A firm that supplies drive units to a large maker of small delivery robots and electric boards needs a 4 inch gearless brushless wheel hub motor. Its customer cuts prices every year, so the motor must be cheap now and stay free of special parts with a single source.

The wheel runs on pavements, warehouse floors and wet yards. Nobody will pump or patch a tyre. It must pull away cleanly from rest in either direction, and roll smoothly when pushed with the power off. The vehicle's fork holds both ends of a standing axle, and its controller is already chosen.

The maker builds small electric motors. Tool money covers one large press tool, and its four fitters can give each motor about 20 minutes of hand work.

| Item | Target or limit |
|---|---|
| Volume | 20,000 a year |
| Price to the buyer | 30 euros, then 3% less each year |
| Supply | 36 V; controller gives at most 15 A, for 10 s |
| Rated output | 200 W: 1.6 N m at 1,200 rpm, without a break in 30 °C air |
| Peak torque | 3.2 N m |
| Wheel load | 500 N |
| Tyre | 101.6 mm diameter, at most 42 mm wide |
| Mass | at most 1.5 kg |
| Protection | IP54 |
| Fork | 58 mm between arms; arms 3 to 7 mm thick with 8 mm slots; M10 x 1 nuts |
| Connections | three 4 mm bullets; one five-pin plug at 2.5 mm pitch for 5 V, ground and three position signals |

---

**What the road asks**

At a radius of 50.8 mm, 1.6 N m pushes with 31 N and 3.2 N m with 63 N. At 1,200 rpm the wheel does 23 km/h. The 500 N load, at the tyre's middle, puts 250 N on each of two bearings. I also assume that a user may put 50 N m on an axle nut.

**Sharing out the 101.6 mm**

From outside in come tyre, steel ring, magnets, air gap and wound core. The ring is 84 outside and 69 inside, which leaves 8.8 mm of rubber at the crown: too little for an air chamber, enough for a solid tyre. The core is 63.4 across and 25 long.

| Choice | Option | At these limits | Result |
|---|---|---|---|
| Slots and poles | 12 / 14 | teeth near 6 mm, yoke near 3; 84 magnetic steps a turn | loses slot depth, rolls roughly |
| | 27 / 30 | 300 Hz at 1,200 rpm; 27 coils, 30 magnets | more winding and gluing |
| | 18 / 20 | 4.2 mm teeth, 2.1 mm yoke; 200 Hz; 180 steps | chosen |
| Wheel body | deep cup and one lid | two different bearing housings to tool | dearer |
| | ring between two equal covers | one casting die | chosen |
| Magnets | curved | even gap, special shape | dearer |
| | flat 25 x 9 x 2 blocks | gap 0.5 at the middle, 0.8 at the edges | chosen for price |
| Bearing bore | 12 mm | about 4 mm² of flat axle shoulder on the fork | too little |
| | 15 mm | about 28 mm² | chosen |

**Torque from 36 V**

Each tooth carries 15 turns of 0.9 mm wire, and six coils in series make 90 turns a phase. With about 0.8 T in the gap, two phases x 90 turns x two sides x 0.8 T x 25 mm x 32 mm gives 0.23 N m/A; I work with 0.227. Rated torque then takes 7 A, and the peak 14.1 A.

Two phases hold about 12.5 m of wire of 0.636 mm², which with the runs between coils is 0.35 ohm. Hot, 7 A loses 3.3 V, and the remaining 32.7 V would turn the wheel at about 1,380 rpm. The margin over 1,200 rpm is for commutation lag and a sagging battery.

A 9 mm magnet at 0.8 T puts about 1.7 T in a 4.2 mm tooth. The yoke takes half that flux, so 2.1 mm is enough.

**Knowing where the magnets are**

Starting under load needs position signals. Core and magnets end at the same plane, so sensors beyond it would sit in a weak field. Three Hall latches therefore lie in slot mouths widened to 4.3 mm, 60° apart. Ten sheets have these mouths; forty don't. Both come from the one press tool.

**Holding a 0.5 mm gap**

The covers centre in the ring with 0.04 mm play on diameter, and the sheets sit on the carrier with the same. With bearing play, that costs about 0.06 mm of radius before run-out.

The 6902 bearings (15 x 28 x 7) have a catalogue rating near 4.3 kN, so 250 N leaves them lightly loaded. Their outer rings turn against the load and are pressed into the covers. At 60 K of warming, aluminium outgrows steel by 28 x 0.00001 x 60 = 0.017 mm, so retaining compound backs up the press fit. The inner rings slide on by hand. A collar locates one; a shoulder, a picked shim and a wave washer locate the other. The washer lies flat after 0.1 mm, which limits end float.

**An axle that is also a cable duct**

The lead leaves through a 5.2 mm bore, and its cores turn out through a slot beside the core's hub. A 6.2 mm ferrule in that slot can't enter the bore, so it takes a pull on the lead.

With 250 N acting 10.5 mm inside the fork face, the hollow 15 mm journal sees about 8 MPa. The nut is the harder case: 50 N m pulls about 25 kN over 40 mm² of hollow, flatted thread, or 620 MPa, and about 680 MPa with twist. That calls for 42CrMo4, tempered to yield near 950 MPa.

A key carries the core's torque: 3.2 N m at 9.5 mm is 337 N, or 34 MPa on the 10 mm² of flat flank in the aluminium hub.

**Pieces and processes**

| Piece | Material | Process | What it asks of the shape |
|---|---|---|---|
| Tyre | natural rubber | transfer moulded on the ring | shallow grooves |
| Rotor ring | S235 | turned from tube, drilled, tapped | plain bore and faces |
| Cover, 2 | A380 | die-cast, turned | draft; seats left to turning |
| Axle | 42CrMo4 | turned, milled, ground | steps falling toward the ends |
| Carrier | A380 | die-cast, turned, broached | draft from mid-hub |
| Sheets, 50 | M400-50A | stamped | one tool for two bores and two mouth widths |
| End insulator, 2 | PA6-GF30 | injection moulded | parted at the core face |
| Liners, wedges, strip | polyester laminate | die-cut | flat blanks |
| Coils, 18 | enamelled copper | wound on the tooth | 2 mm slot mouths |
| Hall board | FR4 | etched, routed | narrow arc |
| Seal shield, 2 | stainless 304 | stamped | flat ring |

Magnets, bearings, seals, O-rings, screws, nuts, key, circlip, sensors, cable and plugs are bought.

**Keeping water out**

A lip seal runs on the axle outside each bearing, behind a steel shield. Each cover has a 1 mm O-ring in a 0.8 mm space, so 20% squeeze. The cover screws lie outside it in blind holes. Silicone fills the axle's slot round the jacket's end and every core, closing both bore and cable.

**Wires inside**

Each phase is one unbroken wire; the middle coil of each three is wound the other way round. That leaves four splices a motor, three for the leads and one star point. They lie laced on the coil ends, their cords 1.2 mm clear of the turning ribs. Phase wires pass through the carrier's windows. Hall wires are bedded in silicone on its rim.

**Assembly and service**

1. Crimp and seal the lead in the axle.
2. Stack, insulate, wind and varnish the core on its carrier.
3. Press in the axle; fit circlip, sensors, board and splices, then shim and wave washer.
4. Mould the tyre on the ring, then glue in the magnets, which the curing heat would weaken.
5. Press a bearing into each cover. Screw on the plain end's cover, and lower the stator in a guided press, since the magnets pull it sideways.
6. Close the second cover; add seals, shields, nuts and plugs.

Seals and shields can be reached from outside, but at the cable end the five-pin plug must come off first, since it can't pass through the nut. Opening the motor needs the press again, and a worn tyre means a new ring.

**Check against the brief**

| Target | Verdict |
|---|---|
| 20,000 a year | to be tested in a pilot run; the largest count is 1,000,000 sheets |
| 30 euros, falling | not costed; served by flat magnets, one cover casting, one sheet tool and catalogue parts |
| No special parts with a single source | not shown; the mixed-core cable, the wave washer and the SS41F latch each need a second supplier or a common substitute before release |
| 20 minutes of hand work | to be tested; four splices help |
| Money for one large press tool | missed: the sheet tool takes it, and two casting dies, two moulds and the shields' tool come on top; suppliers must own these five and spread them over their piece prices, which the 30 euros has to bear |
| 200 W without a break | to be tested; about 24 W in hot copper and 7 W in iron over an estimated 2.5 K/W puts the winding near 110 °C, against 155 °C insulation |
| 3.2 N m within 15 A | narrowly missed when hot, by calculation: 14.1 A cold, but about 15.1 A with magnets 60 K warmer, at 0.11% less flux per kelvin; turns or core length must be added, and the hot torque, with saturation, worked out before release |
| 500 N | to be tested; bearings and axle journals are lightly loaded by calculation; tyre, covers and the axle's thread root, which also bears the nut's pull, are not worked out, and must be before release |
| Tyre | met: 101.6 x 38 mm |
| 1.5 kg | to be tested; about 1.3 kg by estimate |
| IP54 | to be tested |
| Smooth rolling and starting | to be tested |
| Fork | missed as drawn: the slots' inner edges would need a 0.5 mm chamfer to clear the radius at the axle's shoulder, and the brief promises none, so that radius must be sunk into the shoulder, and its notch stress and the bearing area left beside it worked out; shoulders 58 apart and flats 8 across would have no play, so they are 57.8 ± 0.1 and 7.9 ± 0.05, which leaves at least 0.1 and 0.05 mm; nuts are fully engaged on arms of 3 to 7 mm |
| Connections | met: three 4 mm bullets, and five pins at 2.5 mm pitch for 5 V, ground and three signals |

Weak spots, of which I accept only the last two:

- At 50 N m the axle shoulder presses on the fork with about 890 MPa, which will mark mild steel. The fork must set a lower nut torque, which the buyer has yet to agree.
- There is no temperature sensor, so the winding relies on the controller ending the peak after 10 s. If that fails, 15 A would put about 110 W in the copper and lift it by over 270 K, so a thermal switch touching coils of two phases, since a stalled wheel can leave the third cold, must cut the sensors' 5 V. Whether it stays shut through a permitted peak, and whether the controller lets the wheel coast once it opens, have to be tested, and the vehicle would lose its motor brake, so it must have another.
- The ring is 7.5 mm thick for its screws, more than the flux needs, and weighs about 450 g.
- The lead is only about 110 mm long outside the axle, so most vehicles need an extension.

Open points, none of them in the model that follows:

- Thermal switch and the vehicle's other brake: hold up release.
- Sunk radius at the axle's shoulders: holds up release.
- Lower nut torque, to be agreed with the buyer: holds up release.
- More turns or core length for the hot peak torque: holds up release.
- Strength of tyre, covers and the axle's thread root, to be worked out: holds up release.
- Second suppliers or substitutes for cable, wave washer and latch: hold up release.
- Five further tools: they change no shape, but must be priced before tools are ordered.

design.py (build123d, millimetres) builds the pieces and their assembly, and ends with product, the parts list, where each made piece names the folder of its shop programs. Its other words: bodies: what moves as one, the first standing still; joins: how the copies of a body hold; joints: a tree, each at 0 in the pose drawn; flexible: thin and springy; cables: drawn only; order: each copy with the way it comes from, and how far; show: about six seconds of the product at work; stands: false if it is held, hung or bolted down; mounted: what a wall, door or bench holds; part_of: the larger machine; in_place: wound, tied or threaded where it sits; carries: the load of its use; yearly: how many are made in a year; spec: the ratings, loads, sizes and flows of such a product; drives: what moves each axis; tolerances: datums, sizes and fits that matter, by piece. Part 1 of 2:

FILE: design.py
"""4 inch gearless hub motor, 36 V, 200 W: a fixed axle and stator inside a turning drum with a solid tyre."""
import functools
import math

from build123d import *

# Pieces are built about Z, which is the axle; z = 0 is the middle of the tyre, +X points down, and the lead leaves toward -Z.

# Tyre
TYRE_D, TYRE_W = 101.6, 38
CROWN_R, SHOULDER_R = 38, 1.5
GROOVE_W, GROOVE_DEPTH, GROOVE_CROWN_R, GROOVE_END_R = 1.7, 1, 40, 1.1
MID_GROOVE_W, MID_GROOVE_DEPTH = 1.8, 1.5
REPEATS = 7
TREAD = {  # one repeat of one side: degrees round the tyre, mm from its middle
    "hook": [(31.5, 0), (28.5, 3), (29, 8), (32, 13), (34, 20)],
    "short stroke": [(19.5, 3), (22.5, 8), (24.5, 14.5)],
    "long stroke": [(0, 0), (6.5, 3), (13, 9), (17, 20)],
    "long sweep": [(-17, 3.5), (-5.5, 5.5), (4, 10), (9.5, 20)],
    "short sweep": [(-15.5, 9.5), (-8, 11.5), (-2.5, 20)],
}
MARK_D, MARK_DEPTH, MARK_CIRCLE, MARK_ANGLE = 2.4, 0.4, 87, 16  # round mould marks on the side walls

# Rotor ring, magnets and cover screws
RING_D, RING_BORE, RING_L, RING_CHAMFER = 84, 69, 32, 0.4
POLES, MAGNET_L, MAGNET_W, MAGNET_T = 20, 25, 9, 2
SCREWS, SCREW_CIRCLE, SCREW_ANGLE = 6, 74, 7
SCREW_D, SCREW_PITCH, SCREW_L, SCREW_HEAD_D, SCREW_HEAD_H = 3, 0.5, 8, 5.5, 1.65  # ISO 14581 M3x8
SCREW_HOLE, COUNTERSINK_D = 3.4, 5.6
TAP_DRILL, TAP_DEPTH, DRILL_DEPTH, TAP_MOUTH = 2.5, 6.5, 8.5, 3.4

# Cover; the far one is the same casting
FLANGE_D, FLANGE_T, EDGE = 83, 2.5, 0.3
DOME_D, DOME_DRAFT, DOME_EDGE_R, DOME_FOOT_R = 67.6, 14, 4.5, 0.3
DOME_TOP, DOME_SLOPE = 26.4, 6
WALL, HOLLOW_D, HOLLOW_DRAFT, HOLLOW_R = 2.8, 64.6, 10, 2.2
SPIGOT_D, SPIGOT_L = RING_BORE - 0.04, 3
ORING_BORE, ORING_CORD, ORING_GROOVE_D, ORING_GROOVE_W, ORING_Z = 67, 1, 67.4, 1.3, 14.5
BOSS_D, BOSS_Z, BOSS_BEVEL, BOSS_DRAFT, BOSS_R = 33, 16, 1.3, 4, 1  # the bevel leaves the wires their way past the core
RIBS, RIB_W, RIB_Z, RIB_DRAFT = 6, 1.8, 21.7, 8
BEARING_BORE, BEARING_D, BEARING_W, BEARING_Z = 15, 28, 7, 15  # 6902-2RS C3, with 0.011 to 0.025 of play
INNER_RING_D, BALL_CIRCLE, BALL_D, BALL_PLAY = 19.2, 21.5, 3.2, 0.03
BEARING_SEAT, BEARING_SEAT_BAND = BEARING_D - 0.02, (-0.01, 0.01)  # about N7: the outer ring turns against the load, so it is pressed in, which takes 0.01 of that play at most
RELIEF_D, RELIEF_DEPTH, WEB_BORE = 25, 0.2, 20  # the shoulder bears on the outer ring only
SEAL_D, SEAL_W = 22, 3  # shaft seal 14 x 22 x 3
SEAL_GRIP, LIP_GRIP = 0.2, 0.4  # its rubber skin is so much over the seat, and its lip under the axle
SHIELD_D, SHIELD_BORE, SHIELD_T, SHIELD_Z, SHIELD_PLAY = 32, 15, 0.8, 26, 0.3

# Axle and nuts
LAND_D, SHOULDER_Z, AXLE_END = 14, 28.9, 48  # the shoulders are 57.8 apart, within 0.1 either way, and so enter a fork 58 wide
THREAD_D, THREAD_PITCH, THREAD_RUNOUT, FLATS, ROOT_R = 10, 1, 2.5, 7.9, 0.5  # M10 x 1, with flats, within 0.05 either way, for the fork's 8 mm slots
CENTRE_D = 4
COLLAR_D, SEAT_D, PILOT_D, JOURNAL_END = 18, 17.02, 16.9, 22.4  # the carrier's seat is p6
JOURNAL_D = BEARING_BORE - 0.01  # g5: both inner rings stand still under the load, and slide on by hand
KEY_W, KEY_L, KEYSEAT_DEPTH, KEYWAY_DEPTH = 5, 10, 3, 2.3  # DIN 6885 A 5 x 5 x 10
CLIP_GROOVE_D, CLIP_GROOVE_W, CLIP_T, CLIP_W, CLIP_LUG, CLIP_HOLE = 16.2, 1.1, 1, 2.3, 3.8, 1.7  # DIN 471 17 x 1
CABLE_BORE, CABLE_BORE_END, CABLE_MOUTH = 5.2, -12, 6.2  # with 50 N m on its nut the hollow thread is at 680 MPa, and yields at 950
WAY_W, WAY_R, WAY_FROM, WAY_TO = 7, 2.2, -14, -2.5  # the slot by which the wires leave the bore
# The wheel is located by shoulders both ways: the collar behind one inner ring; shoulder, shim and wave washer behind the other.
# The washer presses with 35 N. A knock lays it flat after 0.1, at 1,130 MPa, from which it springs back.
WAVE_BORE, WAVE_D, WAVE_T, WAVE_GAP, WAVES = 15.2, 19, 0.3, 0.4, 3
WAVE_FREE = 0.8  # it is drawn at this free height
SHIM_BORE, SHIM_D, SHIM_T = 15.1, 21, 0.5  # DIN 988 15 x 21, picked from 0.3 to 0.7 to give the washer its gap
NUT_Z, NUT_H, NUT_AF, NUT_FLANGE_D, NUT_ANGLE = 40.5, 10.5, 15, 21.8, 10  # DIN 6927 M10 x 1, run on as delivered; on a fork 3 to 7 thick it is fully engaged and locks

# Stator carrier
HUB_BORE, HUB_D, HUB_FROM, HUB_TO = 17, 23.6, 0, 11  # H7: 0.029 tight at most, which is 100 MPa in the hub; the key carries the torque
RIM_BORE, RIM_PLAY, RIM_FROM, RIM_TO, CARRIER_DRAFT = 28.4, 0.04, -12.8, 13, 2  # the rim pilots every sheet
SPOKES, SPOKE_W, SPOKE_L, WINDOW_R = 3, 9, 10, 0.9  # the keyway lies in the root of the first
TAB_W, TAB_ROOT, TAB_ANGLE, TAB_PLAY = 2.5, 15.8, 270, 0.05  # the groove in the rim that clocks every sheet by its tab
NOTCH_W, NOTCH_Z, NOTCH_ANGLE = 5, 10, 84  # where each phase wire crosses the rim

# Stator core and its insulation, which is class F (155 C) throughout
SLOTS, CORE_D, CORE_BORE, HALL_BORE = 18, 63.4, 34, 33
SHEET_T, SHEETS, HALL_SHEETS = 0.5, 50, 10
TOOTH_W, SLOT_BOTTOM, SLOT_TOP, SLOT_MOUTH, SLOT_CORNER_R = 4.2, 19.1, 30.1, 2, 0.25
HALL_MOUTH, HALL_ANGLES = 4.3, (-60, 0, 60)  # 120 electrical degrees apart
PEGS, PEG_D, PEG_HOLE, PEG_L, PEG_CIRCLE, PEG_ANGLE = 3, 1.4, 1.6, 2, 38.2, 90
LINER_T, WEDGE_T, WEDGE_W, WEDGE_R = 0.2, 0.35, 5.4, 1
INSULATOR_BORE, INSULATOR_AF, INSULATOR_T, CHEEK_R, CHEEK_T = 34.2, 39.4, 1, 3, 1
POST_W, POST_T, POST_H, CHANNEL_W = 2.4, 0.8, 0.8, 1.6  # posts guide the jumpers; the channel lets a lacing pass under a coil's end

# Winding: 15 turns a tooth give 0.227 N m/A and 0.35 ohm. At 36 V that is 1.6 N m and 200 W at 1,200 rpm and 7 A,
# 1.1 N m at 25 km/h, and 1,480 rpm off the ground. At 200 W it loses 25 W in the copper and 7 W in the iron; over about
# 2.5 K/W through carrier, axle, air gap and covers the winding settles near 110 C. The controller ends the 15 A peak after 10 s.
WIRE_D, ENAMEL = 0.9, 0.03  # IEC 60317-8 grade 1, class 180: 0.96 over the enamel
TURN_PITCH, LAYER_TURNS, LAST_TURN = 0.97, (10, 5), 28.95  # enamel to enamel, 0.44 stays between two coils and 0.28 under the wedge
CROSSOVER, TAILS = (0.85, 1.15, 0.3), (0.3, 1)  # the rise of the turn that changes layer, of the next, and of the rest; start and finish ends
FIRST_TOOTH = 10  # phase U's first coil; each sensor then lies between two phases, where the timing is neutral both ways
LINK_R, LINK_ZS, WIRE_BEND = 18.7, (14.9, 15.9), 1.2  # the runs from coil to coil
SPLICE_D, SPLICE_L, SPLICE_BORE, SPLICE_R, SPLICE_ANGLE, STAR_ANGLE = 4.2, 12, 2.1, 21.5, 30, 90  # they lie on the coils' ends
SLEEVE_D, SLEEVE_BORE, SLEEVE_R, SHORT_SLEEVE, LONG_SLEEVE = 1.6, 1, 25.5, (8, 54), (126, 228)  # on the two long leads to the star point; from and to
CORD_D, KNOT_D, SLEEVE_LACING, BOARD_LACINGS = 0.5, 1, 210, (-30, 30)

# Hall sensors and their board
HALL_W, HALL_H, HALL_T, LEG, LEG_PITCH = 4.1, 3, 1.5, 0.4, 1.27  # TO-92S
BOARD_IN, BOARD_OUT, BOARD_ARC, BOARD_T, BOARD_R = 20.6, 29.8, 144, 1, 1
LEG_CIRCLE, LEG_HOLE, PAD_CIRCLE = 56.6, 0.75, 45.4
STRIP_IN, STRIP_OUT, STRIP_ARC, STRIP_T = 20.4, 27.2, 150, 0.5
HALL_WIRES = {"Ha": ("yellow", -40), "+5V": ("red", -20), "Hb": ("blue", 0), "GND": ("black", 20), "Hc": ("green", 40)}  # colour, angle of the pad
PHASE_WIRES = {"U": ("yellow", 180), "V": ("blue", -101), "W": ("green", 101)}  # colour, angle in the cable
BED_ARC, BED_IN, BED_OUT, BED_COVER = 96, 12.6, 16.5, 0.5  # the silicone that holds the Hall wires down on the carrier's rim

# Lead: one jacketed cable of eight cores
PHASE_WIRE_D, HALL_WIRE_D, PHASE_LAY, HALL_LAY, HALL_LAY_STEP = 1.5, 0.7, 1.24, 1.62, 28  # 0.75 and 0.1 mm2 in PTFE, etched so that silicone bonds
JACKET_D, JACKET_BORE, FAN_R, SEALANT_TOP, FILM = 4.9, 4, 4.5, 7.5, 0.02
FERRULE_D, FERRULE_BORE, FERRULE_L = 6.2, 4.6, 3  # as crimped
LEAD_BEND_Z, LEAD_BEND_R, LEAD_RUN, LEAD_ANGLE = -56, 20, 25, 45
OVER_YOKE = ((22.7, 66, 18.2), (17, 77, 14.5), (13.3, 88, 11.1))  # a phase wire's corners from its splice into the carrier: radius, angle, height
PHASE_RUNS = (  # its further corners in the carrier, and its straight run out of the sealant
    (((13, 80, 5), (13.2, 58, -2.9), (13.9, 32, -2.9)), 5.2),
    (((12.9, 311, 7.7), (14.1, 279, -4.3), (14.7, 327, -4.1)), 3.1),
    (((13, 205, 5), (13.4, 190, -5), (13.4, 150, -6.5), (13.4, 110, -6.5), (13.4, 72, -7.1), (14.5, 33, -8.8)), 4.5))
HALL_RUNS = ((10.6, -8, 1.5), (10.6, -8.2, 1.5), (10.6, -8.4, 1.5))  # the same for the Hall wires, from the middle one outward: radius, height, straight run
PLUG_Y, BULLET_D, BULLET_PITCH, PLUG_H, PLUG_PITCH, PLUG_GRIP = 70, 5.6, 7, 6, 2.5, 4

TYRE_R = TYRE_D / 2
RING_END = RING_L / 2
FLANGE_Z = RING_END + FLANGE_T
SPIGOT_Z = RING_END - SPIGOT_L
BEARING_END = BEARING_Z + BEARING_W
SEAL_Z = SHIELD_Z - SEAL_W
RECESS_D = SHIELD_D + SHIELD_PLAY
SCREW_Z = FLANGE_Z + SCREW_HEAD_H - (COUNTERSINK_D - SCREW_D) / 2
MAGNET_BACK = math.sqrt(RING_BORE**2 - MAGNET_W**2) / 2
CORE_END = SHEETS * SHEET_T / 2
STEP_Z = -CORE_END + HALL_SHEETS * SHEET_T
HUB_Z = (HUB_FROM + HUB_TO) / 2
SHIM_Z = BEARING_Z - WAVE_GAP - SHIM_T
SLOT_PITCH = 360 / SLOTS
SLOT_APEX = TOOTH_W / 2 / math.sin(math.radians(SLOT_PITCH / 2))  # where a slot's sides would meet
SLOT_R = (SLOT_BOTTOM - SLOT_APEX) / (1 / math.sin(math.radians(SLOT_PITCH / 2)) - 1)
LINER_TOP = SLOT_TOP - WEDGE_T - 0.1
CHEEK_X = SLOT_TOP + 0.1
CAP_R = TOOTH_W / 2 + LINER_T
CAP_X = INSULATOR_AF / 2 - 0.3
LAYERS = (CAP_R + TURN_PITCH / 2, CAP_R + TURN_PITCH / 2 + TURN_PITCH * math.sin(math.radians(60)))  # the second lies in the valleys of the first
FIRST_TURN = LAST_TURN - (LAYER_TURNS[0] - 1) * TURN_PITCH
STRIP_Z = CORE_END + LAYERS[1] + WIRE_D / 2 + ENAMEL
BOARD_Z = STRIP_Z + STRIP_T
SPLICE_Z = CORE_END + LAYERS[0] + WIRE_D / 2 + ENAMEL + SPLICE_D / 2
SLEEVE_Z = STRIP_Z + CROSSOVER[2] + SLEEVE_D / 2
JUMPER_R, JUMPER_Z = INSULATOR_BORE / 2 + POST_T + TURN_PITCH / 2, CORE_END + INSULATOR_T + TURN_PITCH / 2
THIRDS = (0, 120, 240)  # the winding repeats three times round: U, W, V
WAY_Z, WAY_L = (WAY_FROM + WAY_TO) / 2, WAY_TO - WAY_FROM
FERRULE_Z = WAY_FROM + WAY_R - math.sqrt(WAY_R**2 - (WAY_R - (WAY_W - FERRULE_D) / 2) ** 2)  # where it bears on the slot's end
FAN_Z = FERRULE_Z + FERRULE_L + 0.5  # where the jacket ends and the cores turn out of the slot
FRONT = 270
UP, OUT = Vector(0, 0, 1), Vector(1, 0, 0)
ON_FLOOR = (Align.CENTER, Align.CENTER, Align.MIN)
HANGING = (Align.CENTER, Align.CENTER, Align.MAX)


def tan(degrees):
    return math.tan(math.radians(degrees))


def polar(r, degrees, z=0):
    return Vector(r * math.cos(math.radians(degrees)), r * math.sin(math.radians(degrees)), z)


def corner(sketch, x, y):
    """The corner of a sketch that lies nearest to a point."""
    return min(sketch.vertices(), key=lambda v: math.hypot(v.X - x, v.Y - y))


def crown(z, top=TYRE_R, radius=CROWN_R):
    """Radius of a crowned surface at z."""
    return top - radius + math.sqrt(radius**2 - z**2)


def meet(wall, draft, roof, slope):
    """Where a wall that leans in from the point `wall` meets a roof that falls outward from the point `roof`."""
    rise = (roof[1] - wall[1] - (wall[0] - roof[0]) * tan(slope)) / (1 - tan(slope) * tan(draft))
    return wall[0] - rise * tan(draft), wall[1] + rise


# ---------------------------------------------------------------- the wheel


@functools.cache
def tread_repeat():
    """The five grooves of one repeat, as the ribs that mould them."""
    with BuildPart() as ribs:
        for points in TREAD.values():
            with BuildLine() as path:
                run = Spline([polar(crown(z, TYRE_R - GROOVE_DEPTH + GROOVE_W / 2, GROOVE_CROWN_R), FRONT + angle, z) for angle, z in points])
                for k, way in ((0, -1), (1, 1)):
                    if 0 < points[-k][1] < TYRE_W / 2:  # a blind end curls up out of the tread
                        ahead = (run % k) * way
                        up = ahead.cross(polar(1, FRONT + points[-k][0]).cross(ahead)).normalized()
                        TangentArc(run @ k, run @ k + (ahead + up) * GROOVE_END_R, tangent=ahead)
            start = run % 0
            with BuildSketch(Plane(run @ 0, x_dir=start.cross(polar(1, FRONT + points[0][0]).cross(start)), z_dir=start)):
                Circle(GROOVE_W / 2)
            sweep(path=path.wire())
    return ribs.part


@functools.cache
def make_tyre():
    """Solid rubber, bonded on the rotor ring and stepped for the covers' flanges."""
    side, pitch, step = TYRE_W / 2, 360 / REPEATS, FLANGE_D / 2 + 0.1
    near = tread_repeat()
    far = near.mirror(Plane.XY).rotate(Axis.Z, pitch / 2)
    with BuildPart() as tyre:
        with BuildSketch(Plane.XZ) as section:
            half = [(crown(side), side), (step + 0.4, side), (step, FLANGE_Z - EDGE), (step, RING_END), (RING_D / 2, RING_END)]
            with BuildLine():
                ThreePointArc((crown(side), -side), (TYRE_R, 0), (crown(side), side))
                Polyline(*half, *[(r, -z) for r, z in reversed(half)])
            make_face()
            fillet([corner(section, crown(side), z) for z in (side, -side)], SHOULDER_R)
            with Locations((TYRE_R, 0)):
                SlotOverall(2 * MID_GROOVE_DEPTH, MID_GROOVE_W, mode=Mode.SUBTRACT)
        revolve(axis=Axis.Z)
        with PolarLocations(0, REPEATS):
            add([near, far], mode=Mode.SUBTRACT)
        for z, turn in ((side, 0), (-side, pitch / 2)):
            with Locations((0, 0, z)), PolarLocations(MARK_CIRCLE / 2, REPEATS, FRONT + MARK_ANGLE + turn):
                Cylinder(MARK_D / 2, 2 * MARK_DEPTH, mode=Mode.SUBTRACT)
    return tyre.part


def screw_places():
    return [polar(SCREW_CIRCLE / 2, k * 360 / SCREWS) for k in range(SCREWS)]


def make_rotor_ring():
    """The magnets' back iron, tapped for a cover at each end."""
    with BuildPart(mode=Mode.PRIVATE) as tapped:
        with BuildSketch(Plane.XZ):
            point = DRILL_DEPTH + TAP_DRILL / 2 / tan(70)
            Polygon((0, 0), (0, -point), (TAP_DRILL / 2, -DRILL_DEPTH), (TAP_DRILL / 2, -TAP_DEPTH), (SCREW_D / 2, -TAP_DEPTH),
                    (SCREW_D / 2, (SCREW_D - TAP_MOUTH) / 2), (TAP_MOUTH / 2, 0), align=None)
        revolve(axis=Axis.Z)
    with BuildPart() as ring:
        with BuildSketch(Plane.XZ) as section:
            with Locations(((RING_D + RING_BORE) / 4, 0)):
                Rectangle((RING_D - RING_BORE) / 2, RING_L)
            chamfer(section.vertices().group_by(Axis.X)[0], RING_CHAMFER)
        revolve(axis=Axis.Z)
        with Locations(Pos(Z=RING_END), Rot(X=180) * Pos(Z=RING_END)), Locations(*screw_places()):
            add(tapped.part, mode=Mode.SUBTRACT)
    return ring.part


def make_magnet():
    """Magnetised through its thickness; every second one is turned over."""
    with BuildPart() as magnet:
        Box(MAGNET_T, MAGNET_W, MAGNET_L)
    return magnet.part


@functools.cache
def cover_casting(stock=0.0):
    """Flange, dome, bearing boss and ribs; with stock, as it leaves the die."""
    roof, ceiling = (RECESS_D / 2, DOME_TOP), (RECESS_D / 2, DOME_TOP - WALL)
    tip, boss_tip = SPIGOT_Z - stock, BOSS_Z - stock
    mouth = (HOLLOW_D / 2 + stock * tan(HOLLOW_DRAFT), tip)
    toe, foot = (BOSS_D / 2 - BOSS_BEVEL - stock, boss_tip), (BOSS_D / 2, BOSS_Z + BOSS_BEVEL)
    shoulder = meet((DOME_D / 2, FLANGE_Z), DOME_DRAFT, roof, DOME_SLOPE)
    cove, root = meet(mouth, HOLLOW_DRAFT, ceiling, DOME_SLOPE), meet(foot, -BOSS_DRAFT, ceiling, DOME_SLOPE)
    lean = stock / 2  # the stock thickens toward the parting, for draft
    seats = [(SEAL_D / 2 - stock + lean / 2, DOME_TOP), (SEAL_D / 2 - stock - lean, SEAL_Z + stock), (WEB_BORE / 2 - stock, SEAL_Z + stock), (WEB_BORE / 2 - stock - lean, BEARING_END - stock),
             (BEARING_SEAT / 2 - stock - 1.4 * lean, BEARING_END - stock), (BEARING_SEAT / 2 - stock + lean, boss_tip)]
    rim = [(SPIGOT_D / 2 + stock - lean / 2, tip), (SPIGOT_D / 2 + stock + lean / 2, RING_END - stock - lean / 2),
           (FLANGE_D / 2 + stock + lean / 2, RING_END - stock), (FLANGE_D / 2 + stock - lean / 2, FLANGE_Z)]
    with BuildPart() as casting:
        with BuildSketch(Plane.XZ) as section:
            Polygon(*seats, toe, foot, root, cove, mouth, *rim, (DOME_D / 2, FLANGE_Z), shoulder, roof, align=None)
            for point, radius in ((shoulder, DOME_EDGE_R), ((DOME_D / 2, FLANGE_Z), DOME_FOOT_R), (cove, HOLLOW_R), (root, BOSS_R)):
                fillet(corner(section, *point), radius)
            if stock:
                fillet([corner(section, *point) for point in (seats[1], seats[4], rim[1])], stock)
        revolve(axis=Axis.Z)
        with BuildPart(mode=Mode.PRIVATE) as rib:
            with BuildSketch(Plane.YZ.offset(BOSS_D / 2 - 1)):
                with Locations((0, RIB_Z)):
                    Trapezoid(RIB_W, WALL + 1, 90 + RIB_DRAFT, align=(Align.CENTER, Align.MIN))
            extrude(amount=(HOLLOW_D - BOSS_D) / 2)
            with BuildSketch(Plane.XZ):
                Polygon((0, RIB_Z), (cove[0] + 1, RIB_Z), (cove[0], cove[1] + 0.4), (0, DOME_TOP - 0.4), align=None)
            revolve(axis=Axis.Z, mode=Mode.INTERSECT)
        with PolarLocations(0, RIBS):
            add(rib.part)
    return casting.part


def cover_bore():
    """Radius and height of each corner of the bearing seat, the web and the seal seat, from inside to outside."""
    relief = BEARING_END + RELIEF_DEPTH
    return [(BEARING_SEAT / 2 + EDGE, BOSS_Z), (BEARING_SEAT / 2, BOSS_Z + EDGE), (BEARING_SEAT / 2, BEARING_END), (RELIEF_D / 2 + RELIEF_DEPTH, BEARING_END),
            (RELIEF_D / 2, relief), (WEB_BORE / 2, relief), (WEB_BORE / 2, SEAL_Z), (SEAL_D / 2, SEAL_Z), (SEAL_D / 2, SHIELD_Z - EDGE),
            (SEAL_D / 2 + EDGE, SHIELD_Z), (RECESS_D / 2, SHIELD_Z), (RECESS_D / 2, DOME_TOP + 1)]


def make_cover():
    casting = cover_casting()
    with BuildPart() as cover:
        add(casting)
        with BuildSketch(Plane.XZ):
            Polygon((0, BOSS_Z), *cover_bore(), (0, DOME_TOP + 1), align=None)
            with Locations((ORING_GROOVE_D / 2, ORING_Z)):
                Rectangle(ORING_CORD, ORING_GROOVE_W, align=(Align.MIN, Align.CENTER))
            with Locations((SPIGOT_D / 2, SPIGOT_Z), (FLANGE_D / 2, FLANGE_Z)):
                RegularPolygon(EDGE, 4)
        revolve(axis=Axis.Z, mode=Mode.SUBTRACT)
        with Locations((0, 0, FLANGE_Z)), Locations(*screw_places()):
            CounterSinkHole(SCREW_HOLE / 2, COUNTERSINK_D / 2, FLANGE_T, 90)
    return cover.part


def make_cover_screw():
    """Six-lobe countersunk screw; the top of its head is z = 0."""
    land = SCREW_HEAD_H - (SCREW_HEAD_D - SCREW_D) / 2
    with BuildPart() as screw:
        with BuildSketch(Plane.XZ) as section:
            Polygon((0, 0), (0, -SCREW_L), (SCREW_D / 2, -SCREW_L), (SCREW_D / 2, -SCREW_HEAD_H), (SCREW_HEAD_D / 2, -land), (SCREW_HEAD_D / 2, 0), align=None)
            fillet(corner(section, SCREW_HEAD_D / 2, 0), EDGE)
            chamfer(corner(section, SCREW_D / 2, -SCREW_L), EDGE)
        revolve(axis=Axis.Z)
        with BuildSketch() as recess:  # T10
            Circle(1.4)
            with PolarLocations(1.55, 6):
                Circle(0.55, mode=Mode.SUBTRACT)
            fillet(recess.vertices(), 0.15)
        extrude(amount=-1, mode=Mode.SUBTRACT)
    return screw.part


def make_seal_shield():
    """The bright ring: it keeps grit and spray off the shaft seal."""
    with BuildPart() as shield:
        with BuildSketch():
            Circle(SHIELD_D / 2)
            Circle(SHIELD_BORE / 2, mode=Mode.SUBTRACT)
        extrude(amount=SHIELD_T)
    return shield.part


def make_shaft_seal():
    outside, lip = (SEAL_D + SEAL_GRIP) / 2, (LAND_D - LIP_GRIP) / 2
    with BuildPart() as seal:
        with BuildSketch(Plane.XZ):
            Polygon((outside - EDGE, 0), (outside, EDGE), (outside, SEAL_W), (lip + 1, SEAL_W), (lip, 1), (lip, 0.6), (lip + 0.7, 0.5),
                    (lip + 1.6, SEAL_W - 0.9), (outside - 1, SEAL_W - 0.9), (outside - 1, 0), align=None)
        revolve(axis=Axis.Z)
    return seal.part


def make_o_ring():
    with BuildPart() as ring:
        Torus((ORING_BORE + ORING_CORD) / 2, ORING_CORD / 2)
    return ring.part


def make_bearing_inner():
    with BuildPart() as ring:
        Cylinder(INNER_RING_D / 2, BEARING_W, align=ON_FLOOR)
        Hole(BEARING_BORE / 2)
        with Locations((0, 0, BEARING_W / 2)):
            Torus(BALL_CIRCLE / 2, BALL_D / 2 + BALL_PLAY, mode=Mode.SUBTRACT)
    return ring.part


def make_bearing_outer():
    # Its seals and its row of balls are one ring with it, which runs in the inner ring's raceway
    with BuildPart() as ring:
        Cylinder(BEARING_D / 2, BEARING_W, align=ON_FLOOR)
        chamfer(ring.edges().filter_by(GeomType.CIRCLE), EDGE)
        Hole(INNER_RING_D / 2 + 0.2)
        with Locations((0, 0, BEARING_W / 2)):
            Torus(BALL_CIRCLE / 2, BALL_D / 2)
    return ring.part


# ---------------------------------------------------------------- the axle and the stator


def axle_end(journal):
    """Radius and distance from the middle of each corner of a thread, seal land and journal, from the end inward."""
    return [(THREAD_D / 2 - 1, AXLE_END), (THREAD_D / 2, AXLE_END - 1), (THREAD_D / 2, SHOULDER_Z), (LAND_D / 2 - 0.4, SHOULDER_Z), (LAND_D / 2, SHOULDER_Z - 0.8),
            (LAND_D / 2, JOURNAL_END + 0.5), (journal / 2, JOURNAL_END)]


def axle_middle():
    """Radius and height of each corner from the shim's shoulder to the collar."""
    return [(PILOT_D / 2 - 0.2, SHIM_Z), (PILOT_D / 2, SHIM_Z - 0.4), (PILOT_D / 2, HUB_TO), (SEAT_D / 2, HUB_TO - 0.5), (SEAT_D / 2, HUB_FROM)]


def make_axle():
    end = axle_end(JOURNAL_D)
    near = end + [(JOURNAL_D / 2, SHIM_Z)] + axle_middle()
    far = [(r, -z) for r, z in end] + [(JOURNAL_D / 2, -BEARING_Z), (COLLAR_D / 2, -BEARING_Z), (COLLAR_D / 2, HUB_FROM)]
    bore = [(0, CABLE_BORE_END + CABLE_BORE / 2 / tan(70)), (CABLE_BORE / 2, CABLE_BORE_END),
            (CABLE_BORE / 2, -AXLE_END + (CABLE_MOUTH - CABLE_BORE) / 2 / tan(30)), (CABLE_MOUTH / 2, -AXLE_END)]
    centre = [(CENTRE_D / 2, AXLE_END), (0, AXLE_END - CENTRE_D / 2 / tan(30))]
    with BuildPart() as axle:
        with BuildSketch(Plane.XZ) as section:
            Polygon(*centre, *bore, *far, *reversed(near), align=None)
            fillet([corner(section, THREAD_D / 2, way * SHOULDER_Z) for way in (1, -1)], ROOT_R)
            with Locations((CLIP_GROOVE_D / 2, HUB_TO)):
                Rectangle(1, CLIP_GROOVE_W, align=(Align.MIN, Align.MIN), mode=Mode.SUBTRACT)
        revolve(axis=Axis.Z)
        with BuildSketch(Plane.XZ):
            with GridLocations(FLATS + THREAD_D, 2 * SHOULDER_Z + AXLE_END, 2, 2):
                RectangleRounded(THREAD_D, AXLE_END, ROOT_R)
        extrude(amount=LAND_D, both=True, mode=Mode.SUBTRACT)
        with BuildSketch(Plane.YZ.offset(-FERRULE_D / 2)), Locations((0, WAY_Z)):
            RectangleRounded(WAY_W, WAY_L, WAY_R)
        extrude(amount=COLLAR_D, mode=Mode.SUBTRACT)
        with BuildSketch(Plane.YZ.offset(HUB_BORE / 2 - KEYSEAT_DEPTH)), Locations((0, HUB_Z)):
            SlotOverall(KEY_L, KEY_W, rotation=90)
        extrude(amount=KEY_W, mode=Mode.SUBTRACT)
    return axle.part


def make_key():
    with BuildPart() as key:
        with BuildSketch(Plane.YZ):
            SlotOverall(KEY_L, KEY_W, rotation=90)
        extrude(amount=KEY_W)
    return key.part


def make_circlip():
    """As it sits in its groove, with the gap toward +X."""
    bore, taper, gap = CLIP_GROOVE_D / 2, 0.5, 2
    with BuildPart() as clip:
        with BuildSketch():
            with Locations((-taper, 0)):
                Circle(bore + CLIP_W - taper)
            with Locations((bore + CLIP_LUG / 2 - 1, 0)):
                RectangleRounded(CLIP_LUG + 1, gap + 2 * CLIP_LUG, 1)
            Circle(bore, mode=Mode.SUBTRACT)
            with Locations((bore + CLIP_LUG / 2 - 0.4, 0)):
                Rectangle(2 * CLIP_LUG, gap, mode=Mode.SUBTRACT)
                with GridLocations(0, gap + CLIP_LUG, 1, 2):
                    Circle(CLIP_HOLE / 2, mode=Mode.SUBTRACT)
        extrude(amount=CLIP_T)
    return clip.part


def make_shim():
    with BuildPart() as shim:
        Cylinder(SHIM_D / 2, SHIM_T, align=ON_FLOOR)
        Hole(SHIM_BORE / 2)
    return shim.part


def make_axle_nut():
    """Flange nut with a locking collar; its bearing face is z = 0."""
    flange, collar, hexagon = 1.4, NUT_AF / 2 - 0.3, 8.2
    with BuildPart() as nut:
        with BuildSketch():
            RegularPolygon(NUT_AF / 2, 6, major_radius=False)
        extrude(amount=hexagon)
        with BuildSketch(Plane.XZ):
            Polygon((collar, hexagon), (NUT_AF, hexagon - (NUT_AF - collar) * tan(30)), (NUT_AF, hexagon), align=None)
        revolve(axis=Axis.Z, mode=Mode.SUBTRACT)
        with BuildSketch(Plane.XZ) as section:
            Polygon((0, 0), (NUT_FLANGE_D / 2, 0), (NUT_FLANGE_D / 2, flange), (collar, 2 * flange), (collar, NUT_H), (0, NUT_H), align=None)
            fillet(corner(section, collar, NUT_H), 1.1)
            fillet([corner(section, NUT_FLANGE_D / 2, z) for z in (0, flange)], 0.5)
        revolve(axis=Axis.Z)
        with Locations((0, 0, NUT_H)):
            CounterBoreHole(THREAD_D / 2, THREAD_D / 2 + 0.7, 0.8)
    return nut.part


def make_wave_washer():
    swing = (WAVE_FREE - WAVE_T) / 2
    with BuildPart(mode=Mode.PRIVATE) as wave:
        for k in range(13):
            angle = k * 30 / WAVES
            with BuildSketch(Plane(polar((WAVE_D + WAVE_BORE) / 4, angle, polar(swing, k * 30).X), x_dir=polar(1, angle), z_dir=polar(1, angle - 90))):
                Rectangle((WAVE_D - WAVE_BORE) / 2, WAVE_T)
        loft()
    with BuildPart() as washer:
        with PolarLocations(0, WAVES):
            add(wave.part)
    return washer.part


def drafted(radius, way, z):
    """Radius and height of a point on a cast wall of the carrier, which leans that way from the parting in the hub's middle."""
    return radius + way * abs(z - HUB_Z) * tan(CARRIER_DRAFT), z


def carrier_windows():
    with BuildSketch() as windows:
        Circle(RIM_BORE / 2)
        Circle(HUB_D / 2, mode=Mode.SUBTRACT)
        with PolarLocations(HUB_D / 2, SPOKES):
            Rectangle(RIM_BORE - HUB_D + 2, SPOKE_W, mode=Mode.SUBTRACT)
        fillet(windows.vertices().filter_by(lambda v: abs(v.Y) > 0.1), WINDOW_R)
    return windows.sketch


def carrier_casting(stock=0.4, grip=4.6):
    """Hub, spokes and rim as they leave the die; the rim is longer by a grip for the lathe."""
    windows = carrier_windows()
    low, high, hub_low, hub_high = RIM_FROM - stock, RIM_TO + stock + grip, HUB_FROM - stock, HUB_TO + stock
    outside, bore = CORE_BORE / 2 + 2 * stock, HUB_BORE / 2 - 1.5 * stock
    with BuildPart() as casting:
        with BuildSketch(Plane.XZ):
            Polygon((bore, HUB_Z), drafted(bore, 1, hub_low), drafted(HUB_D / 2, -1, hub_low), drafted(HUB_D / 2, -1, HUB_Z - SPOKE_L / 2),
                    drafted(RIM_BORE / 2, 1, HUB_Z - SPOKE_L / 2), drafted(RIM_BORE / 2, 1, low), drafted(outside, -1, low), (outside, HUB_Z),
                    drafted(outside, -1, high), drafted(RIM_BORE / 2, 1, high), drafted(RIM_BORE / 2, 1, HUB_Z + SPOKE_L / 2),
                    drafted(HUB_D / 2, -1, HUB_Z + SPOKE_L / 2), drafted(HUB_D / 2, -1, hub_high), drafted(bore, 1, hub_high), align=None)
        revolve(axis=Axis.Z)
        for way in (1, -1):
            extrude(windows.moved(Pos(Z=HUB_Z)), SPOKE_L / 2, dir=(0, 0, way), taper=-CARRIER_DRAFT, mode=Mode.SUBTRACT)
    return casting.part


def carrier_outside():
    """Radius and height of each corner of the two seats for the core, from the cable end."""
    hall, main = (HALL_BORE - RIM_PLAY) / 2, (CORE_BORE - RIM_PLAY) / 2
    return [(hall - EDGE, RIM_FROM), (hall, RIM_FROM + EDGE), (hall, STEP_Z), (main, STEP_Z), (main, RIM_TO - 0.4), (main - 0.4, RIM_TO)]


def make_carrier():
    casting = carrier_casting()
    mouth, bore, hub = drafted(RIM_BORE / 2, 1, RIM_FROM)[0], HUB_BORE / 2, HUB_D / 2 + 0.5
    with BuildPart() as carrier:
        add(casting)
        with BuildSketch(Plane.XZ):
            Polygon((0, RIM_FROM), (mouth - 1, RIM_FROM + 1.5), (mouth + 0.5, RIM_FROM), *carrier_outside(), (0, RIM_TO), align=None)
            Polygon((0, HUB_FROM - 1), (hub, HUB_FROM - 1), (hub, HUB_FROM), (bore + EDGE, HUB_FROM), (bore, HUB_FROM + EDGE), (bore, HUB_TO), (hub, HUB_TO),
                    (hub, HUB_TO + 1), (0, HUB_TO + 1), align=None, mode=Mode.SUBTRACT)
        revolve(axis=Axis.Z, mode=Mode.INTERSECT)
        Box(bore + KEYWAY_DEPTH, KEY_W, 2 * RIM_TO, align=(Align.MIN, Align.CENTER, Align.CENTER), mode=Mode.SUBTRACT)
        with PolarLocations(TAB_ROOT, 1, TAB_ANGLE):
            Box(TAB_W, TAB_W, 3 * RIM_TO, align=(Align.MIN, Align.CENTER, Align.CENTER), mode=Mode.SUBTRACT)
        with Locations((0, 0, NOTCH_Z)), PolarLocations(RIM_BORE / 2 - 0.5, len(THIRDS), NOTCH_ANGLE):
            Box(NOTCH_W, NOTCH_W, NOTCH_W, align=(Align.MIN, Align.CENTER, Align.MIN), mode=Mode.SUBTRACT)
    return carrier.part


def slot_side(x):
    """Half the width of the slot that lies along +X."""
    return (x - SLOT_APEX) * tan(SLOT_PITCH / 2)


def slot_outline(mouth):
    """Corners of that slot and their radii, out to beyond the rim."""
    half = [(SLOT_TOP, slot_side(SLOT_TOP)), (SLOT_TOP, mouth / 2), (CORE_D / 2 + 0.8, mouth / 2)]
    return [(SLOT_APEX, 0, SLOT_R)] + [(x, y, SLOT_CORNER_R) for x, y in [(x, -y) for x, y in half] + half[::-1]]


def slot_mouths(hall):
    """The angle of each slot and the width of its mouth."""
    return [(k * SLOT_PITCH, HALL_MOUTH if hall and k * SLOT_PITCH in [a % 360 for a in HALL_ANGLES] else SLOT_MOUTH) for k in range(SLOTS)]


def peg_places():
    return [polar(PEG_CIRCLE / 2, PEG_ANGLE + k * 360 / PEGS) for k in range(PEGS)]


def lamination(hall):
    punches = {}
    for mouth in (SLOT_MOUTH, HALL_MOUTH):
        with BuildSketch() as punches[mouth]:
            Polygon(*[p[:2] for p in slot_outline(mouth)], align=None)
            for x, y, radius in slot_outline(mouth):
                fillet(corner(punches[mouth], x, y), radius)
    with BuildPart() as sheet:
        with BuildSketch():
            Circle(CORE_D / 2)
            add([punches[mouth].sketch.rotate(Axis.Z, angle) for angle, mouth in slot_mouths(hall)], mode=Mode.SUBTRACT)
            Circle((HALL_BORE if hall else CORE_BORE) / 2, mode=Mode.SUBTRACT)
            with PolarLocations(TAB_ROOT + 2 * TAB_PLAY, 1, TAB_ANGLE):
                RectangleRounded(TAB_W, TAB_W - TAB_PLAY, EDGE, align=(Align.MIN, Align.CENTER))
            with Locations(*peg_places()):
                Circle(PEG_HOLE / 2, mode=Mode.SUBTRACT)
        extrude(amount=SHEET_T)
    return sheet.part


def make_lamination():
    return lamination(hall=False)


def make_hall_lamination():
    """The sheets at the cable end: three mouths are widened for the sensors, and the smaller bore stops on the carrier's step."""
    return lamination(hall=True)


def make_end_insulator():
    """Lies on an end of the core and covers the yoke; the wire is drawn over its round caps."""
    with BuildPart(mode=Mode.PRIVATE) as tooth:
        with BuildSketch(Plane.YZ.offset(CAP_X)):
            Circle(CAP_R)
        extrude(amount=CHEEK_X - CAP_X)
        with BuildSketch(Plane.YZ.offset(CHEEK_X)):
            Circle(CHEEK_R)
        extrude(amount=CHEEK_T)
        split(bisect_by=Plane.XY)
        with Locations((0, 0, INSULATOR_T)):
            Box(CORE_D, CHANNEL_W, CHEEK_R, align=ON_FLOOR, mode=Mode.SUBTRACT)
    with BuildPart() as insulator:
        with BuildSketch():
            RegularPolygon(INSULATOR_AF / 2, SLOTS, major_radius=False, rotation=SLOT_PITCH / 2)
        extrude(amount=INSULATOR_T)
        with BuildSketch(), PolarLocations(INSULATOR_BORE / 2, SLOTS, SLOT_PITCH / 2):
            RectangleRounded(2 * POST_T, POST_W, EDGE)
        extrude(amount=INSULATOR_T + POST_H)
        Hole(INSULATOR_BORE / 2)
        with PolarLocations(0, SLOTS, SLOT_PITCH / 2):
            add(tooth.part)
        with Locations(*peg_places()):
            Cylinder(PEG_D / 2, PEG_L, align=HANGING)
    return insulator.part


def make_slot_liner():
    """A trough of film in the slot that lies along +X."""
    side, apex = slot_side(LINER_TOP), SLOT_APEX + LINER_T / math.sin(math.radians(SLOT_PITCH / 2))
    lip = Vector(LINER_TOP, side) + polar(LINER_T, SLOT_PITCH / 2 - 90)
    with BuildPart() as liner:
        with BuildSketch() as section:
            Polygon((LINER_TOP, side), (SLOT_APEX, 0), (LINER_TOP, -side), (lip.X, -lip.Y), (apex, 0), (lip.X, lip.Y), align=None)
            fillet(corner(section, apex, 0), SLOT_R - LINER_T)
            fillet(corner(section, SLOT_APEX, 0), SLOT_R)
        extrude(amount=CORE_END, both=True)
    return liner.part


def make_slot_wedge():
    with BuildPart() as wedge:
        with BuildSketch():
            RectangleRounded(2 * CORE_END, WEDGE_W, WEDGE_R)
        extrude(amount=WEDGE_T)
    return wedge.part


def coil_runs(hand=1):
    """The wire's straight runs beside a tooth that lies along +X, in the order of winding: x, y, z where it enters, z where it leaves. Hand -1 goes the other way round."""
    first = [(FIRST_TURN + k * TURN_PITCH, LAYERS[0]) for k in range(LAYER_TURNS[0])]
    second = [(LAST_TURN - (k + 0.5) * TURN_PITCH, LAYERS[1]) for k in range(LAYER_TURNS[1])]
    tops = [TAILS[0]] + [0] * (len(first) - 1) + [*CROSSOVER] + [CROSSOVER[2]] * (len(second) - 3) + [TAILS[1]]
    runs = []
    for k, (x, y) in enumerate(first + second):
        runs += [(x, -hand * y, CORE_END + tops[k], -CORE_END), (x, hand * y, -CORE_END, CORE_END + tops[k + 1])]
    return runs


def coil(hand):
    runs = coil_runs(hand)
    with BuildPart() as turns:
        with BuildLine():
            for (x, y, start, end), following in zip(runs, runs[1:] + [None]):
                straight = Line((x, y, start), (x, y, end))
                if following:
                    TangentArc(straight @ 1, following[:3], tangent=straight % 1)
        with BuildSketch(Plane(runs[0][:3])):
            Circle(WIRE_D / 2)
        sweep()
    return turns.part


def make_coil():
    return coil(1)


def make_reverse_coil():
    """The middle one of each three: the same wire goes on to it, and the winder goes round the other way."""
    return coil(-1)


def make_splice():
    """A crimped and soldered splice, 3.3 across, in its glass-braid sleeve; it lies along Y."""
    with BuildPart() as splice:
        Cylinder(SPLICE_D / 2, SPLICE_L, rotation=(90, 0, 0))
        chamfer(splice.edges().filter_by(GeomType.CIRCLE), EDGE)
        with Locations(*[Rot(X=turn) * Pos(Z=SPLICE_L / 2) for turn in (90, -90)]):
            Hole(SPLICE_BORE / 2, SPLICE_L / 3)
    return splice.part


def star_sleeve(start, end):
    with BuildPart() as sleeve:
        with BuildSketch(Plane.XZ.rotated((0, 0, start))), Locations((SLEEVE_R, 0)):
            Circle(SLEEVE_D / 2)
            Circle(SLEEVE_BORE / 2, mode=Mode.SUBTRACT)
        revolve(axis=Axis.Z, revolution_arc=end - start)
    return sleeve.part


def make_short_sleeve():
    return star_sleeve(*SHORT_SLEEVE)


def make_long_sleeve():
    return star_sleeve(*LONG_SLEEVE)


def lacing(*held):
    """A cord drawn tight round the end of the coil on +X and what lies on it, given as x, z and radius from outside in. Its knot is pulled round into the channel."""
    z, turn = CORE_END + LAYERS[0], TURN_PITCH / 2
    lay = [(Vector(x, height), r + CORD_D / 2) for x, height, r in [(FIRST_TURN, z, turn), (LAST_TURN, z, turn), *held]]
    ways = [math.degrees(math.atan2((b - a).Y, (b - a).X) - math.acos((p - q) / (b - a).length)) for (a, p), (b, q) in zip(lay, lay[1:] + lay[:1])]
    with BuildPart() as cord:
        with BuildLine(mode=Mode.PRIVATE) as loop:
            for k, (centre, r) in enumerate(lay):
                arc = CenterArc(centre, r, ways[k - 1], (ways[k] - ways[k - 1]) % 360)
                following, q = lay[(k + 1) % len(lay)]
                Line(arc @ 1, following + polar(q, ways[k]))
        with BuildSketch(Plane.YZ.offset(FIRST_TURN)), Locations((0, z - turn - CORD_D / 2)):
            Circle(CORD_D / 2)
        sweep(path=loop.wire().rotate(Axis.X, 90))
        with Locations((LAST_TURN - KNOT_D, 0, z - turn - KNOT_D / 2 - 0.1)):
            Sphere(KNOT_D / 2)
    return cord.part


OUTER_TURNS = [(LAST_TURN - TURN_PITCH / 4, CORE_END + sum(LAYERS) / 2 + CROSSOVER[0], TURN_PITCH / 2 + 0.05), (LAST_TURN - TURN_PITCH, CORE_END + LAYERS[1] + CROSSOVER[1], TURN_PITCH / 2)]


def make_splice_lacing():
    return lacing(*OUTER_TURNS, (SPLICE_R, SPLICE_Z, SPLICE_D / 2))


def make_sleeve_lacing():
    return lacing(*OUTER_TURNS, (SLEEVE_R, SLEEVE_Z, SLEEVE_D / 2))


def make_board_lacing():
    r = 0.1
    return lacing((BOARD_OUT, BOARD_Z, r), (BOARD_OUT, BOARD_Z + BOARD_T - r + FILM, r), (BOARD_IN - r / 2, BOARD_Z + BOARD_T - r + FILM, r))


def make_hall_sensor():
    """As it sits in the mouth of the slot along +X, with its legs bent in to the board: from -Y to +Y supply, ground and output."""
    leg, hole = SLOT_TOP + 0.5, LEG_CIRCLE / 2
    with BuildPart() as sensor:
        with BuildSketch(Plane.XY.offset(STEP_Z)) as body:
            with Locations((SLOT_TOP, 0)):
                Rectangle(HALL_T, HALL_W, align=(Align.MIN, Align.CENTER))
            chamfer(body.vertices().group_by(Axis.X)[-1], HALL_T / 2)
        extrude(amount=-HALL_H)
        path = [(leg, STEP_Z - HALL_H), (leg, -CORE_END - 2), (hole, -STRIP_Z + 0.2), (hole, -BOARD_Z - BOARD_T - 0.8)]
        for k in (-1, 0, 1):
            with BuildSketch(Plane.XZ.offset(k * LEG_PITCH)):
                Polygon(*[(x - LEG / 2, z) for x, z in path], *[(x + LEG / 2, z) for x, z in reversed(path)], align=None)
            extrude(amount=LEG / 2, both=True)
    return sensor.part


def arc_strip(inside, outside, arc, radius):
    with BuildSketch() as strip:
        with BuildLine():
            outer, inner = (CenterArc((0, 0), r, -arc / 2, arc) for r in (outside, inside))
            Line(outer @ 0, inner @ 0)
            Line(outer @ 1, inner @ 1)
        make_face()
        fillet(strip.vertices(), radius)
    return strip.sketch


def make_hall_board():
    outline = arc_strip(BOARD_IN, BOARD_OUT, BOARD_ARC, BOARD_R)
    with BuildPart() as board:
        with BuildSketch():
            add(outline)
            with Locations(*[Rot(Z=a) * Pos(LEG_CIRCLE / 2, 0) for a in HALL_ANGLES]), GridLocations(0, LEG_PITCH, 1, 3):
                Circle(LEG_HOLE / 2, mode=Mode.SUBTRACT)
        extrude(amount=BOARD_T)
    return board.part


def make_insulating_strip():
    outline = arc_strip(STRIP_IN, STRIP_OUT, STRIP_ARC, BOARD_R)
    with BuildPart() as strip:
        extrude(outline, amount=STRIP_T, dir=(0, 0, 1))
    return strip.part


# ---------------------------------------------------------------- the lead

PHASE_LAYS = [polar(PHASE_LAY, angle) for _, angle in PHASE_WIRES.values()]
HALL_LAYS = [polar(HALL_LAY, k * HALL_LAY_STEP) for k in (-2, -1, 0, 1, 2)]


def make_ferrule():
    """Crimped on the jacket, it squeezes the cores, and is too wide for the bore: a pull on the lead ends here."""
    with BuildPart() as ferrule:
        Cylinder(FERRULE_D / 2, FERRULE_L, align=ON_FLOOR)
        Hole(FERRULE_BORE / 2)
    return ferrule.part


def make_sealant():
    """Fills the axle's slot round the ferrule, the jacket's end and the eight cores, and so shuts the bore and the cable against water."""
    with BuildPart() as sealant:
        with BuildSketch(Plane.YZ.offset(FILM - FERRULE_D / 2)), Locations((0, WAY_Z)):
            RectangleRounded(WAY_W - 2 * FILM, WAY_L - 2 * FILM, WAY_R - FILM)
        extrude(amount=SEALANT_TOP + FERRULE_D / 2)
        with Locations((0, 0, WAY_FROM)):
            Cylinder(JACKET_D / 2 + FILM, FAN_Z - WAY_FROM, align=ON_FLOOR, mode=Mode.SUBTRACT)
        with Locations((0, 0, FERRULE_Z - FILM)):
            Cylinder(FERRULE_D / 2 + FILM, FERRULE_L + 2 * FILM, align=ON_FLOOR, mode=Mode.SUBTRACT)
        for lays, diameter in ((PHASE_LAYS, PHASE_WIRE_D), (HALL_LAYS, HALL_WIRE_D)):
            for lay in lays:
                with BuildLine():
                    FilletPolyline(lay + UP * WAY_FROM, lay + UP * fanned(lay).Z, fanned(lay) + OUT, radius=FAN_R - lay.X)
                with BuildSketch(Plane(lay + UP * WAY_FROM)):
                    Circle(diameter / 2 + FILM / 2)
                sweep(mode=Mode.SUBTRACT)
    return sealant.part


def fanned(lay):
    """Where a core comes out of the sealant."""
    return Vector(SEALANT_TOP, lay.Y, FAN_Z + FAN_R - lay.X)


def on_slope(r, angle):
    """A point of the line, at 45 degrees, on which a Hall wire passes between the carrier's rim and the cover's boss."""
    return polar(r, angle, 2 - r)


def make_wire_bed():
    """A bead of silicone on the rim's cable end, with the five Hall wires in it."""
    mouth, inner, outer = drafted(RIM_BORE / 2, 1, RIM_FROM)[0] - FILM, on_slope(BED_IN, 0), on_slope(BED_OUT, 0)
    with BuildPart() as bed:
        with BuildSketch(Plane.XZ.rotated((0, 0, -BED_ARC / 2))):
            Polygon((inner.X - BED_COVER, inner.Z - BED_COVER), (inner.X + 1, inner.Z + 1), (drafted(RIM_BORE / 2, 1, inner.Z + 1)[0] - FILM, inner.Z + 1), (mouth, RIM_FROM + 0.5 - FILM),
                    (mouth + 0.5, RIM_FROM - FILM), (outer.X + BED_COVER, RIM_FROM - FILM), (outer.X + BED_COVER, outer.Z + BED_COVER), (outer.X - BED_COVER, outer.Z - BED_COVER), align=None)
        revolve(axis=Axis.Z, revolution_arc=BED_ARC)
        for _, angle in HALL_WIRES.values():
            with Locations(Plane(on_slope(BED_IN, angle), z_dir=polar(1, angle, -1))):
                Cylinder(HALL_WIRE_D / 2 + FILM, BED_OUT, mode=Mode.SUBTRACT)
    return bed.part


def make_lead_jacket():
    bend = polar(LEAD_BEND_R, LEAD_ANGLE, LEAD_BEND_Z - LEAD_BEND_R)
    with BuildPart() as jacket:
        with BuildLine():
            straight = Line((0, 0, FAN_Z), (0, 0, LEAD_BEND_Z))
            TangentArc(straight @ 1, bend, tangent=straight % 1)
            Line(bend, bend + polar(LEAD_RUN, LEAD_ANGLE))
        with BuildSketch(Plane.XY.offset(FAN_Z)):
            Circle(JACKET_D / 2)
            Circle(JACKET_BORE / 2, mode=Mode.SUBTRACT)
        sweep()
    return jacket.part

def make_phase_plug():
    """4 mm bullet in its insulating sleeve; the wire enters at z = 0."""
    with BuildPart() as plug:
        with BuildSketch(Plane.XZ) as section:
            Polygon((0, 0), (1.8, 0), (BULLET_D / 2, 3), (BULLET_D / 2, 13), (1.6, 13), (1.6, 15), (2, 15.5), (2, 22), (0, 22), align=None)
            fillet(corner(section, 2, 22), 1.6)
        revolve(axis=Axis.Z)
        with Locations(Rot(X=180)):
            Hole(PHASE_WIRE_D / 2 + 0.1, PLUG_GRIP)
    return plug.part


def make_hall_plug():
    """Five sockets at 2.5 pitch, with a key rib and a latch; the wires enter at z = 0."""
    with BuildPart() as plug:
        Box(PLUG_H, 6 * PLUG_PITCH, 16, align=ON_FLOOR)
        chamfer(plug.edges().group_by(Axis.Z)[-1], 0.5)
        with BuildSketch(Plane.XZ):
            Polygon((-PLUG_H / 2, 6), (-PLUG_H / 2 - 1.5, 6), (-PLUG_H / 2 - 1.5, 8), (-PLUG_H / 2, 12), align=None)
        extrude(amount=2, both=True)
        with Locations((-PLUG_H / 2, 2 * PLUG_PITCH, 3)):
            Box(1.6, 1, 12, align=ON_FLOOR)
        with Locations(Rot(X=180), Pos(Z=16)), GridLocations(0, PLUG_PITCH, 1, 5):
            Hole(0.7, PLUG_GRIP)
    return plug.part


# ---------------------------------------------------------------- wiring

WHEEL = Pos(Z=TYRE_R) * Rot(Y=90)  # lays Z along the product's x, with the tyre on the floor
BULLETS = [Vector(TYRE_R - BULLET_D / 2, PLUG_Y, LEAD_BEND_Z - LEAD_BEND_R - (k + 0.5) * BULLET_PITCH) for k in range(3)]
HALL_PLUG = Vector(TYRE_R - PLUG_H / 2, PLUG_Y, LEAD_BEND_Z - LEAD_BEND_R + 3.5 * PLUG_PITCH)


def cable(d, colour, way):
    """A wire on the axle, through points and directions of the stator's frame."""
    turned = lambda v, lift=0: [round(v.Z, 3), round(v.Y, 3), round(lift - v.X, 3)]
    return {"d": d, "finish": colour, "through": [["axle", turned(point, TYRE_R), turned(heading.normalized())] for point, heading in way]}


def spun(way, angle):
    return [(point.rotate(Axis.Z, angle), heading.rotate(Axis.Z, angle)) for point, heading in way]


def bent(corners, radius):
    """The way of a wire along straight lines, with its corners rounded."""
    way = [(corners[0], corners[1] - corners[0])]
    for a, b, c in zip(corners, corners[1:], corners[2:]):
        arrives, leaves = (b - a).normalized(), (c - b).normalized()
        reach = radius * tan(arrives.get_angle(leaves) / 2)
        way += [(b - arrives * reach, arrives), (b + leaves * reach, leaves)]
    return way + [(corners[-1], corners[-1] - corners[-2])]


def round_about(r, start, end, z):
    steps = max(1, round(abs(end - start) / 20))
    return [(polar(r, a, z), polar(1, a + math.copysign(90, end - start))) for a in (start + (end - start) * k / steps for k in range(steps + 1))]


def down_the_lead(lay, socket):
    """Through the sealant and the jacket, and into a plug."""
    bend = Axis(polar(LEAD_BEND_R, LEAD_ANGLE, LEAD_BEND_Z), polar(1, LEAD_ANGLE - 90))
    way = [(fanned(lay) - OUT * (SEALANT_TOP - FAN_R), -OUT), (lay + UP * FAN_Z, -UP)]
    way += [((lay + UP * LEAD_BEND_Z - bend.position).rotate(Axis((0, 0, 0), bend.direction), a) + bend.position, (-UP).rotate(Axis((0, 0, 0), bend.direction), a)) for a in (0, 30, 60, 90)]
    end, heading = way[-1]
    along = Vector(0, 1, 0)
    return way + [(end + heading * LEAD_RUN, heading), (socket - along * 2, along), (socket + along * (PLUG_GRIP - 0.1), along)]


def in_splice(angle, along, lift=0):
    """A point on the line of the splice at that angle."""
    return polar(SPLICE_R, angle, SPLICE_Z + lift) + polar(along, angle + 90)


def phase_wire(k):
    """From its splice between two posts and through the rim's notch, down a window of the carrier, and round its hollow to the axle's slot."""
    third, lay, (hollow, lead_out) = THIRDS[-k], PHASE_LAYS[k], PHASE_RUNS[k]
    corners = [in_splice(SPLICE_ANGLE + third, along) for along in (SPLICE_L / 6, SPLICE_L / 2 + 2)]
    corners += [polar(r, angle + third, z) for r, angle, z in OVER_YOKE] + [polar(*point) for point in hollow]
    return bent(corners + [fanned(lay) + OUT * lead_out, fanned(lay) - OUT], 3 * PHASE_WIRE_D) + down_the_lead(lay, BULLETS[(2, 0, 1)[k]])


def hall_wire(k, angle):
    """From its pad over the board's edge, between two posts and through its bed, to the axle's slot."""
    top, lay = -BOARD_Z - BOARD_T - HALL_WIRE_D / 2, HALL_LAYS[k]
    corners = [polar(PAD_CIRCLE / 2 + 1.2, angle, top), polar(BOARD_IN - 0.3, angle, top - 0.5), on_slope(BED_OUT + 1.5, angle), on_slope(BED_IN - 0.8, angle)]
    r, z, lead_out = HALL_RUNS[abs(k - 2)]
    corners += [polar(r, angle * 0.6, z), fanned(lay) + OUT * lead_out, fanned(lay) - OUT]
    return bent(corners, 3 * HALL_WIRE_D) + down_the_lead(lay, HALL_PLUG + UP * (k - 2) * PLUG_PITCH)


def coil_end(tooth, finish, z=None):
    """A coil's start or finish, or the point at height z over it; teeth count from phase U's first, and the middle one of each three is wound the other way."""
    x, y, start, end = coil_runs(-1 if tooth % 3 == 1 else 1)[-1 if finish else 0]
    return Vector(x, y, z or (end if finish else start)).rotate(Axis.Z, FIRST_TOOTH + tooth * SLOT_PITCH)


def coil_link(tooth):
    """From a coil's finish in along the slot, and round the root of the middle tooth to the next coil's start."""
    z, middle = LINK_ZS[tooth % 3], FIRST_TOOTH + (tooth // 3 * 3 + 1) * SLOT_PITCH
    side = 1 if tooth % 3 else -1
    corners = [coil_end(tooth, True), coil_end(tooth, True, LINK_ZS[0]), polar(SPLICE_R, middle - SLOT_PITCH / 2 + 1.4 * side, LINK_ZS[0]),
               polar(LINK_R + 0.2, middle - 8 + side, z), polar(LINK_R, middle + 5.5 + 1.5 * side, z)]
    return bent(corners + [coil_end(tooth + 1, False, z), coil_end(tooth + 1, False)], WIRE_BEND)


def jumper():
    """From phase U's first group, pulled tight round the insulator's posts, to its second."""
    leaves, arrives = FIRST_TOOTH + 2.5 * SLOT_PITCH, FIRST_TOOTH + 8.5 * SLOT_PITCH
    corners = [coil_end(2, True), coil_end(2, True, JUMPER_Z + 1.2), polar(LINK_R, leaves + 1, JUMPER_Z + 1.2)]
    corners += [polar(JUMPER_R + 0.2, FIRST_TOOTH + tooth * SLOT_PITCH, JUMPER_Z) for tooth in range(3, 9)]
    return bent(corners + [polar(JUMPER_R + 0.1, arrives - 2, JUMPER_Z), coil_end(9, False, JUMPER_Z + 0.3), coil_end(9, False)], WIRE_BEND)


def start_lead():
    """From phase U's splice to its first coil."""
    return bent([in_splice(SPLICE_ANGLE, -SPLICE_L / 6), in_splice(SPLICE_ANGLE, -SPLICE_L / 2 - 1), coil_end(0, False, SPLICE_Z - 1), coil_end(0, False)], 2 * WIRE_BEND)


def star_lead(tooth, sleeve, side, lift):
    """From a phase's last coil, through its sleeve if it has one, into that side of the star point's splice."""
    mouth, inside = ((in_splice(STAR_ANGLE, side * along, lift), polar(1, STAR_ANGLE - side * 90)) for along in (SPLICE_L / 2, SPLICE_L / 6))
    through = round_about(SLEEVE_R, *sleeve, SLEEVE_Z) if sleeve else []
    way = [*through, mouth, inside]
    first = way[0][0]
    return bent([coil_end(tooth, True), coil_end(tooth, True, first.Z), first], 2 * WIRE_BEND)[:-1] + way


def winding():
    """U u U, V v V, W w W, twice round; each phase is one wire from its splice through six coils to the star point."""
    phase = [start_lead(), coil_link(0), coil_link(1), jumper(), coil_link(9), coil_link(10)]
    return [spun(way, third) for third in THIRDS for way in phase] + [star_lead(17, SHORT_SLEEVE, -1, 0), star_lead(11, LONG_SLEEVE[::-1], 1, 0.55), star_lead(5, None, 1, -0.55)]


# ---------------------------------------------------------------- the motor

NEAR, FAR = WHEEL * Rot(Z=FRONT + SCREW_ANGLE), WHEEL * Rot(Z=FRONT + SCREW_ANGLE) * Rot(X=180)
SIDES = (NEAR, FAR)
ENDS = (WHEEL, WHEEL * Rot(Y=180))
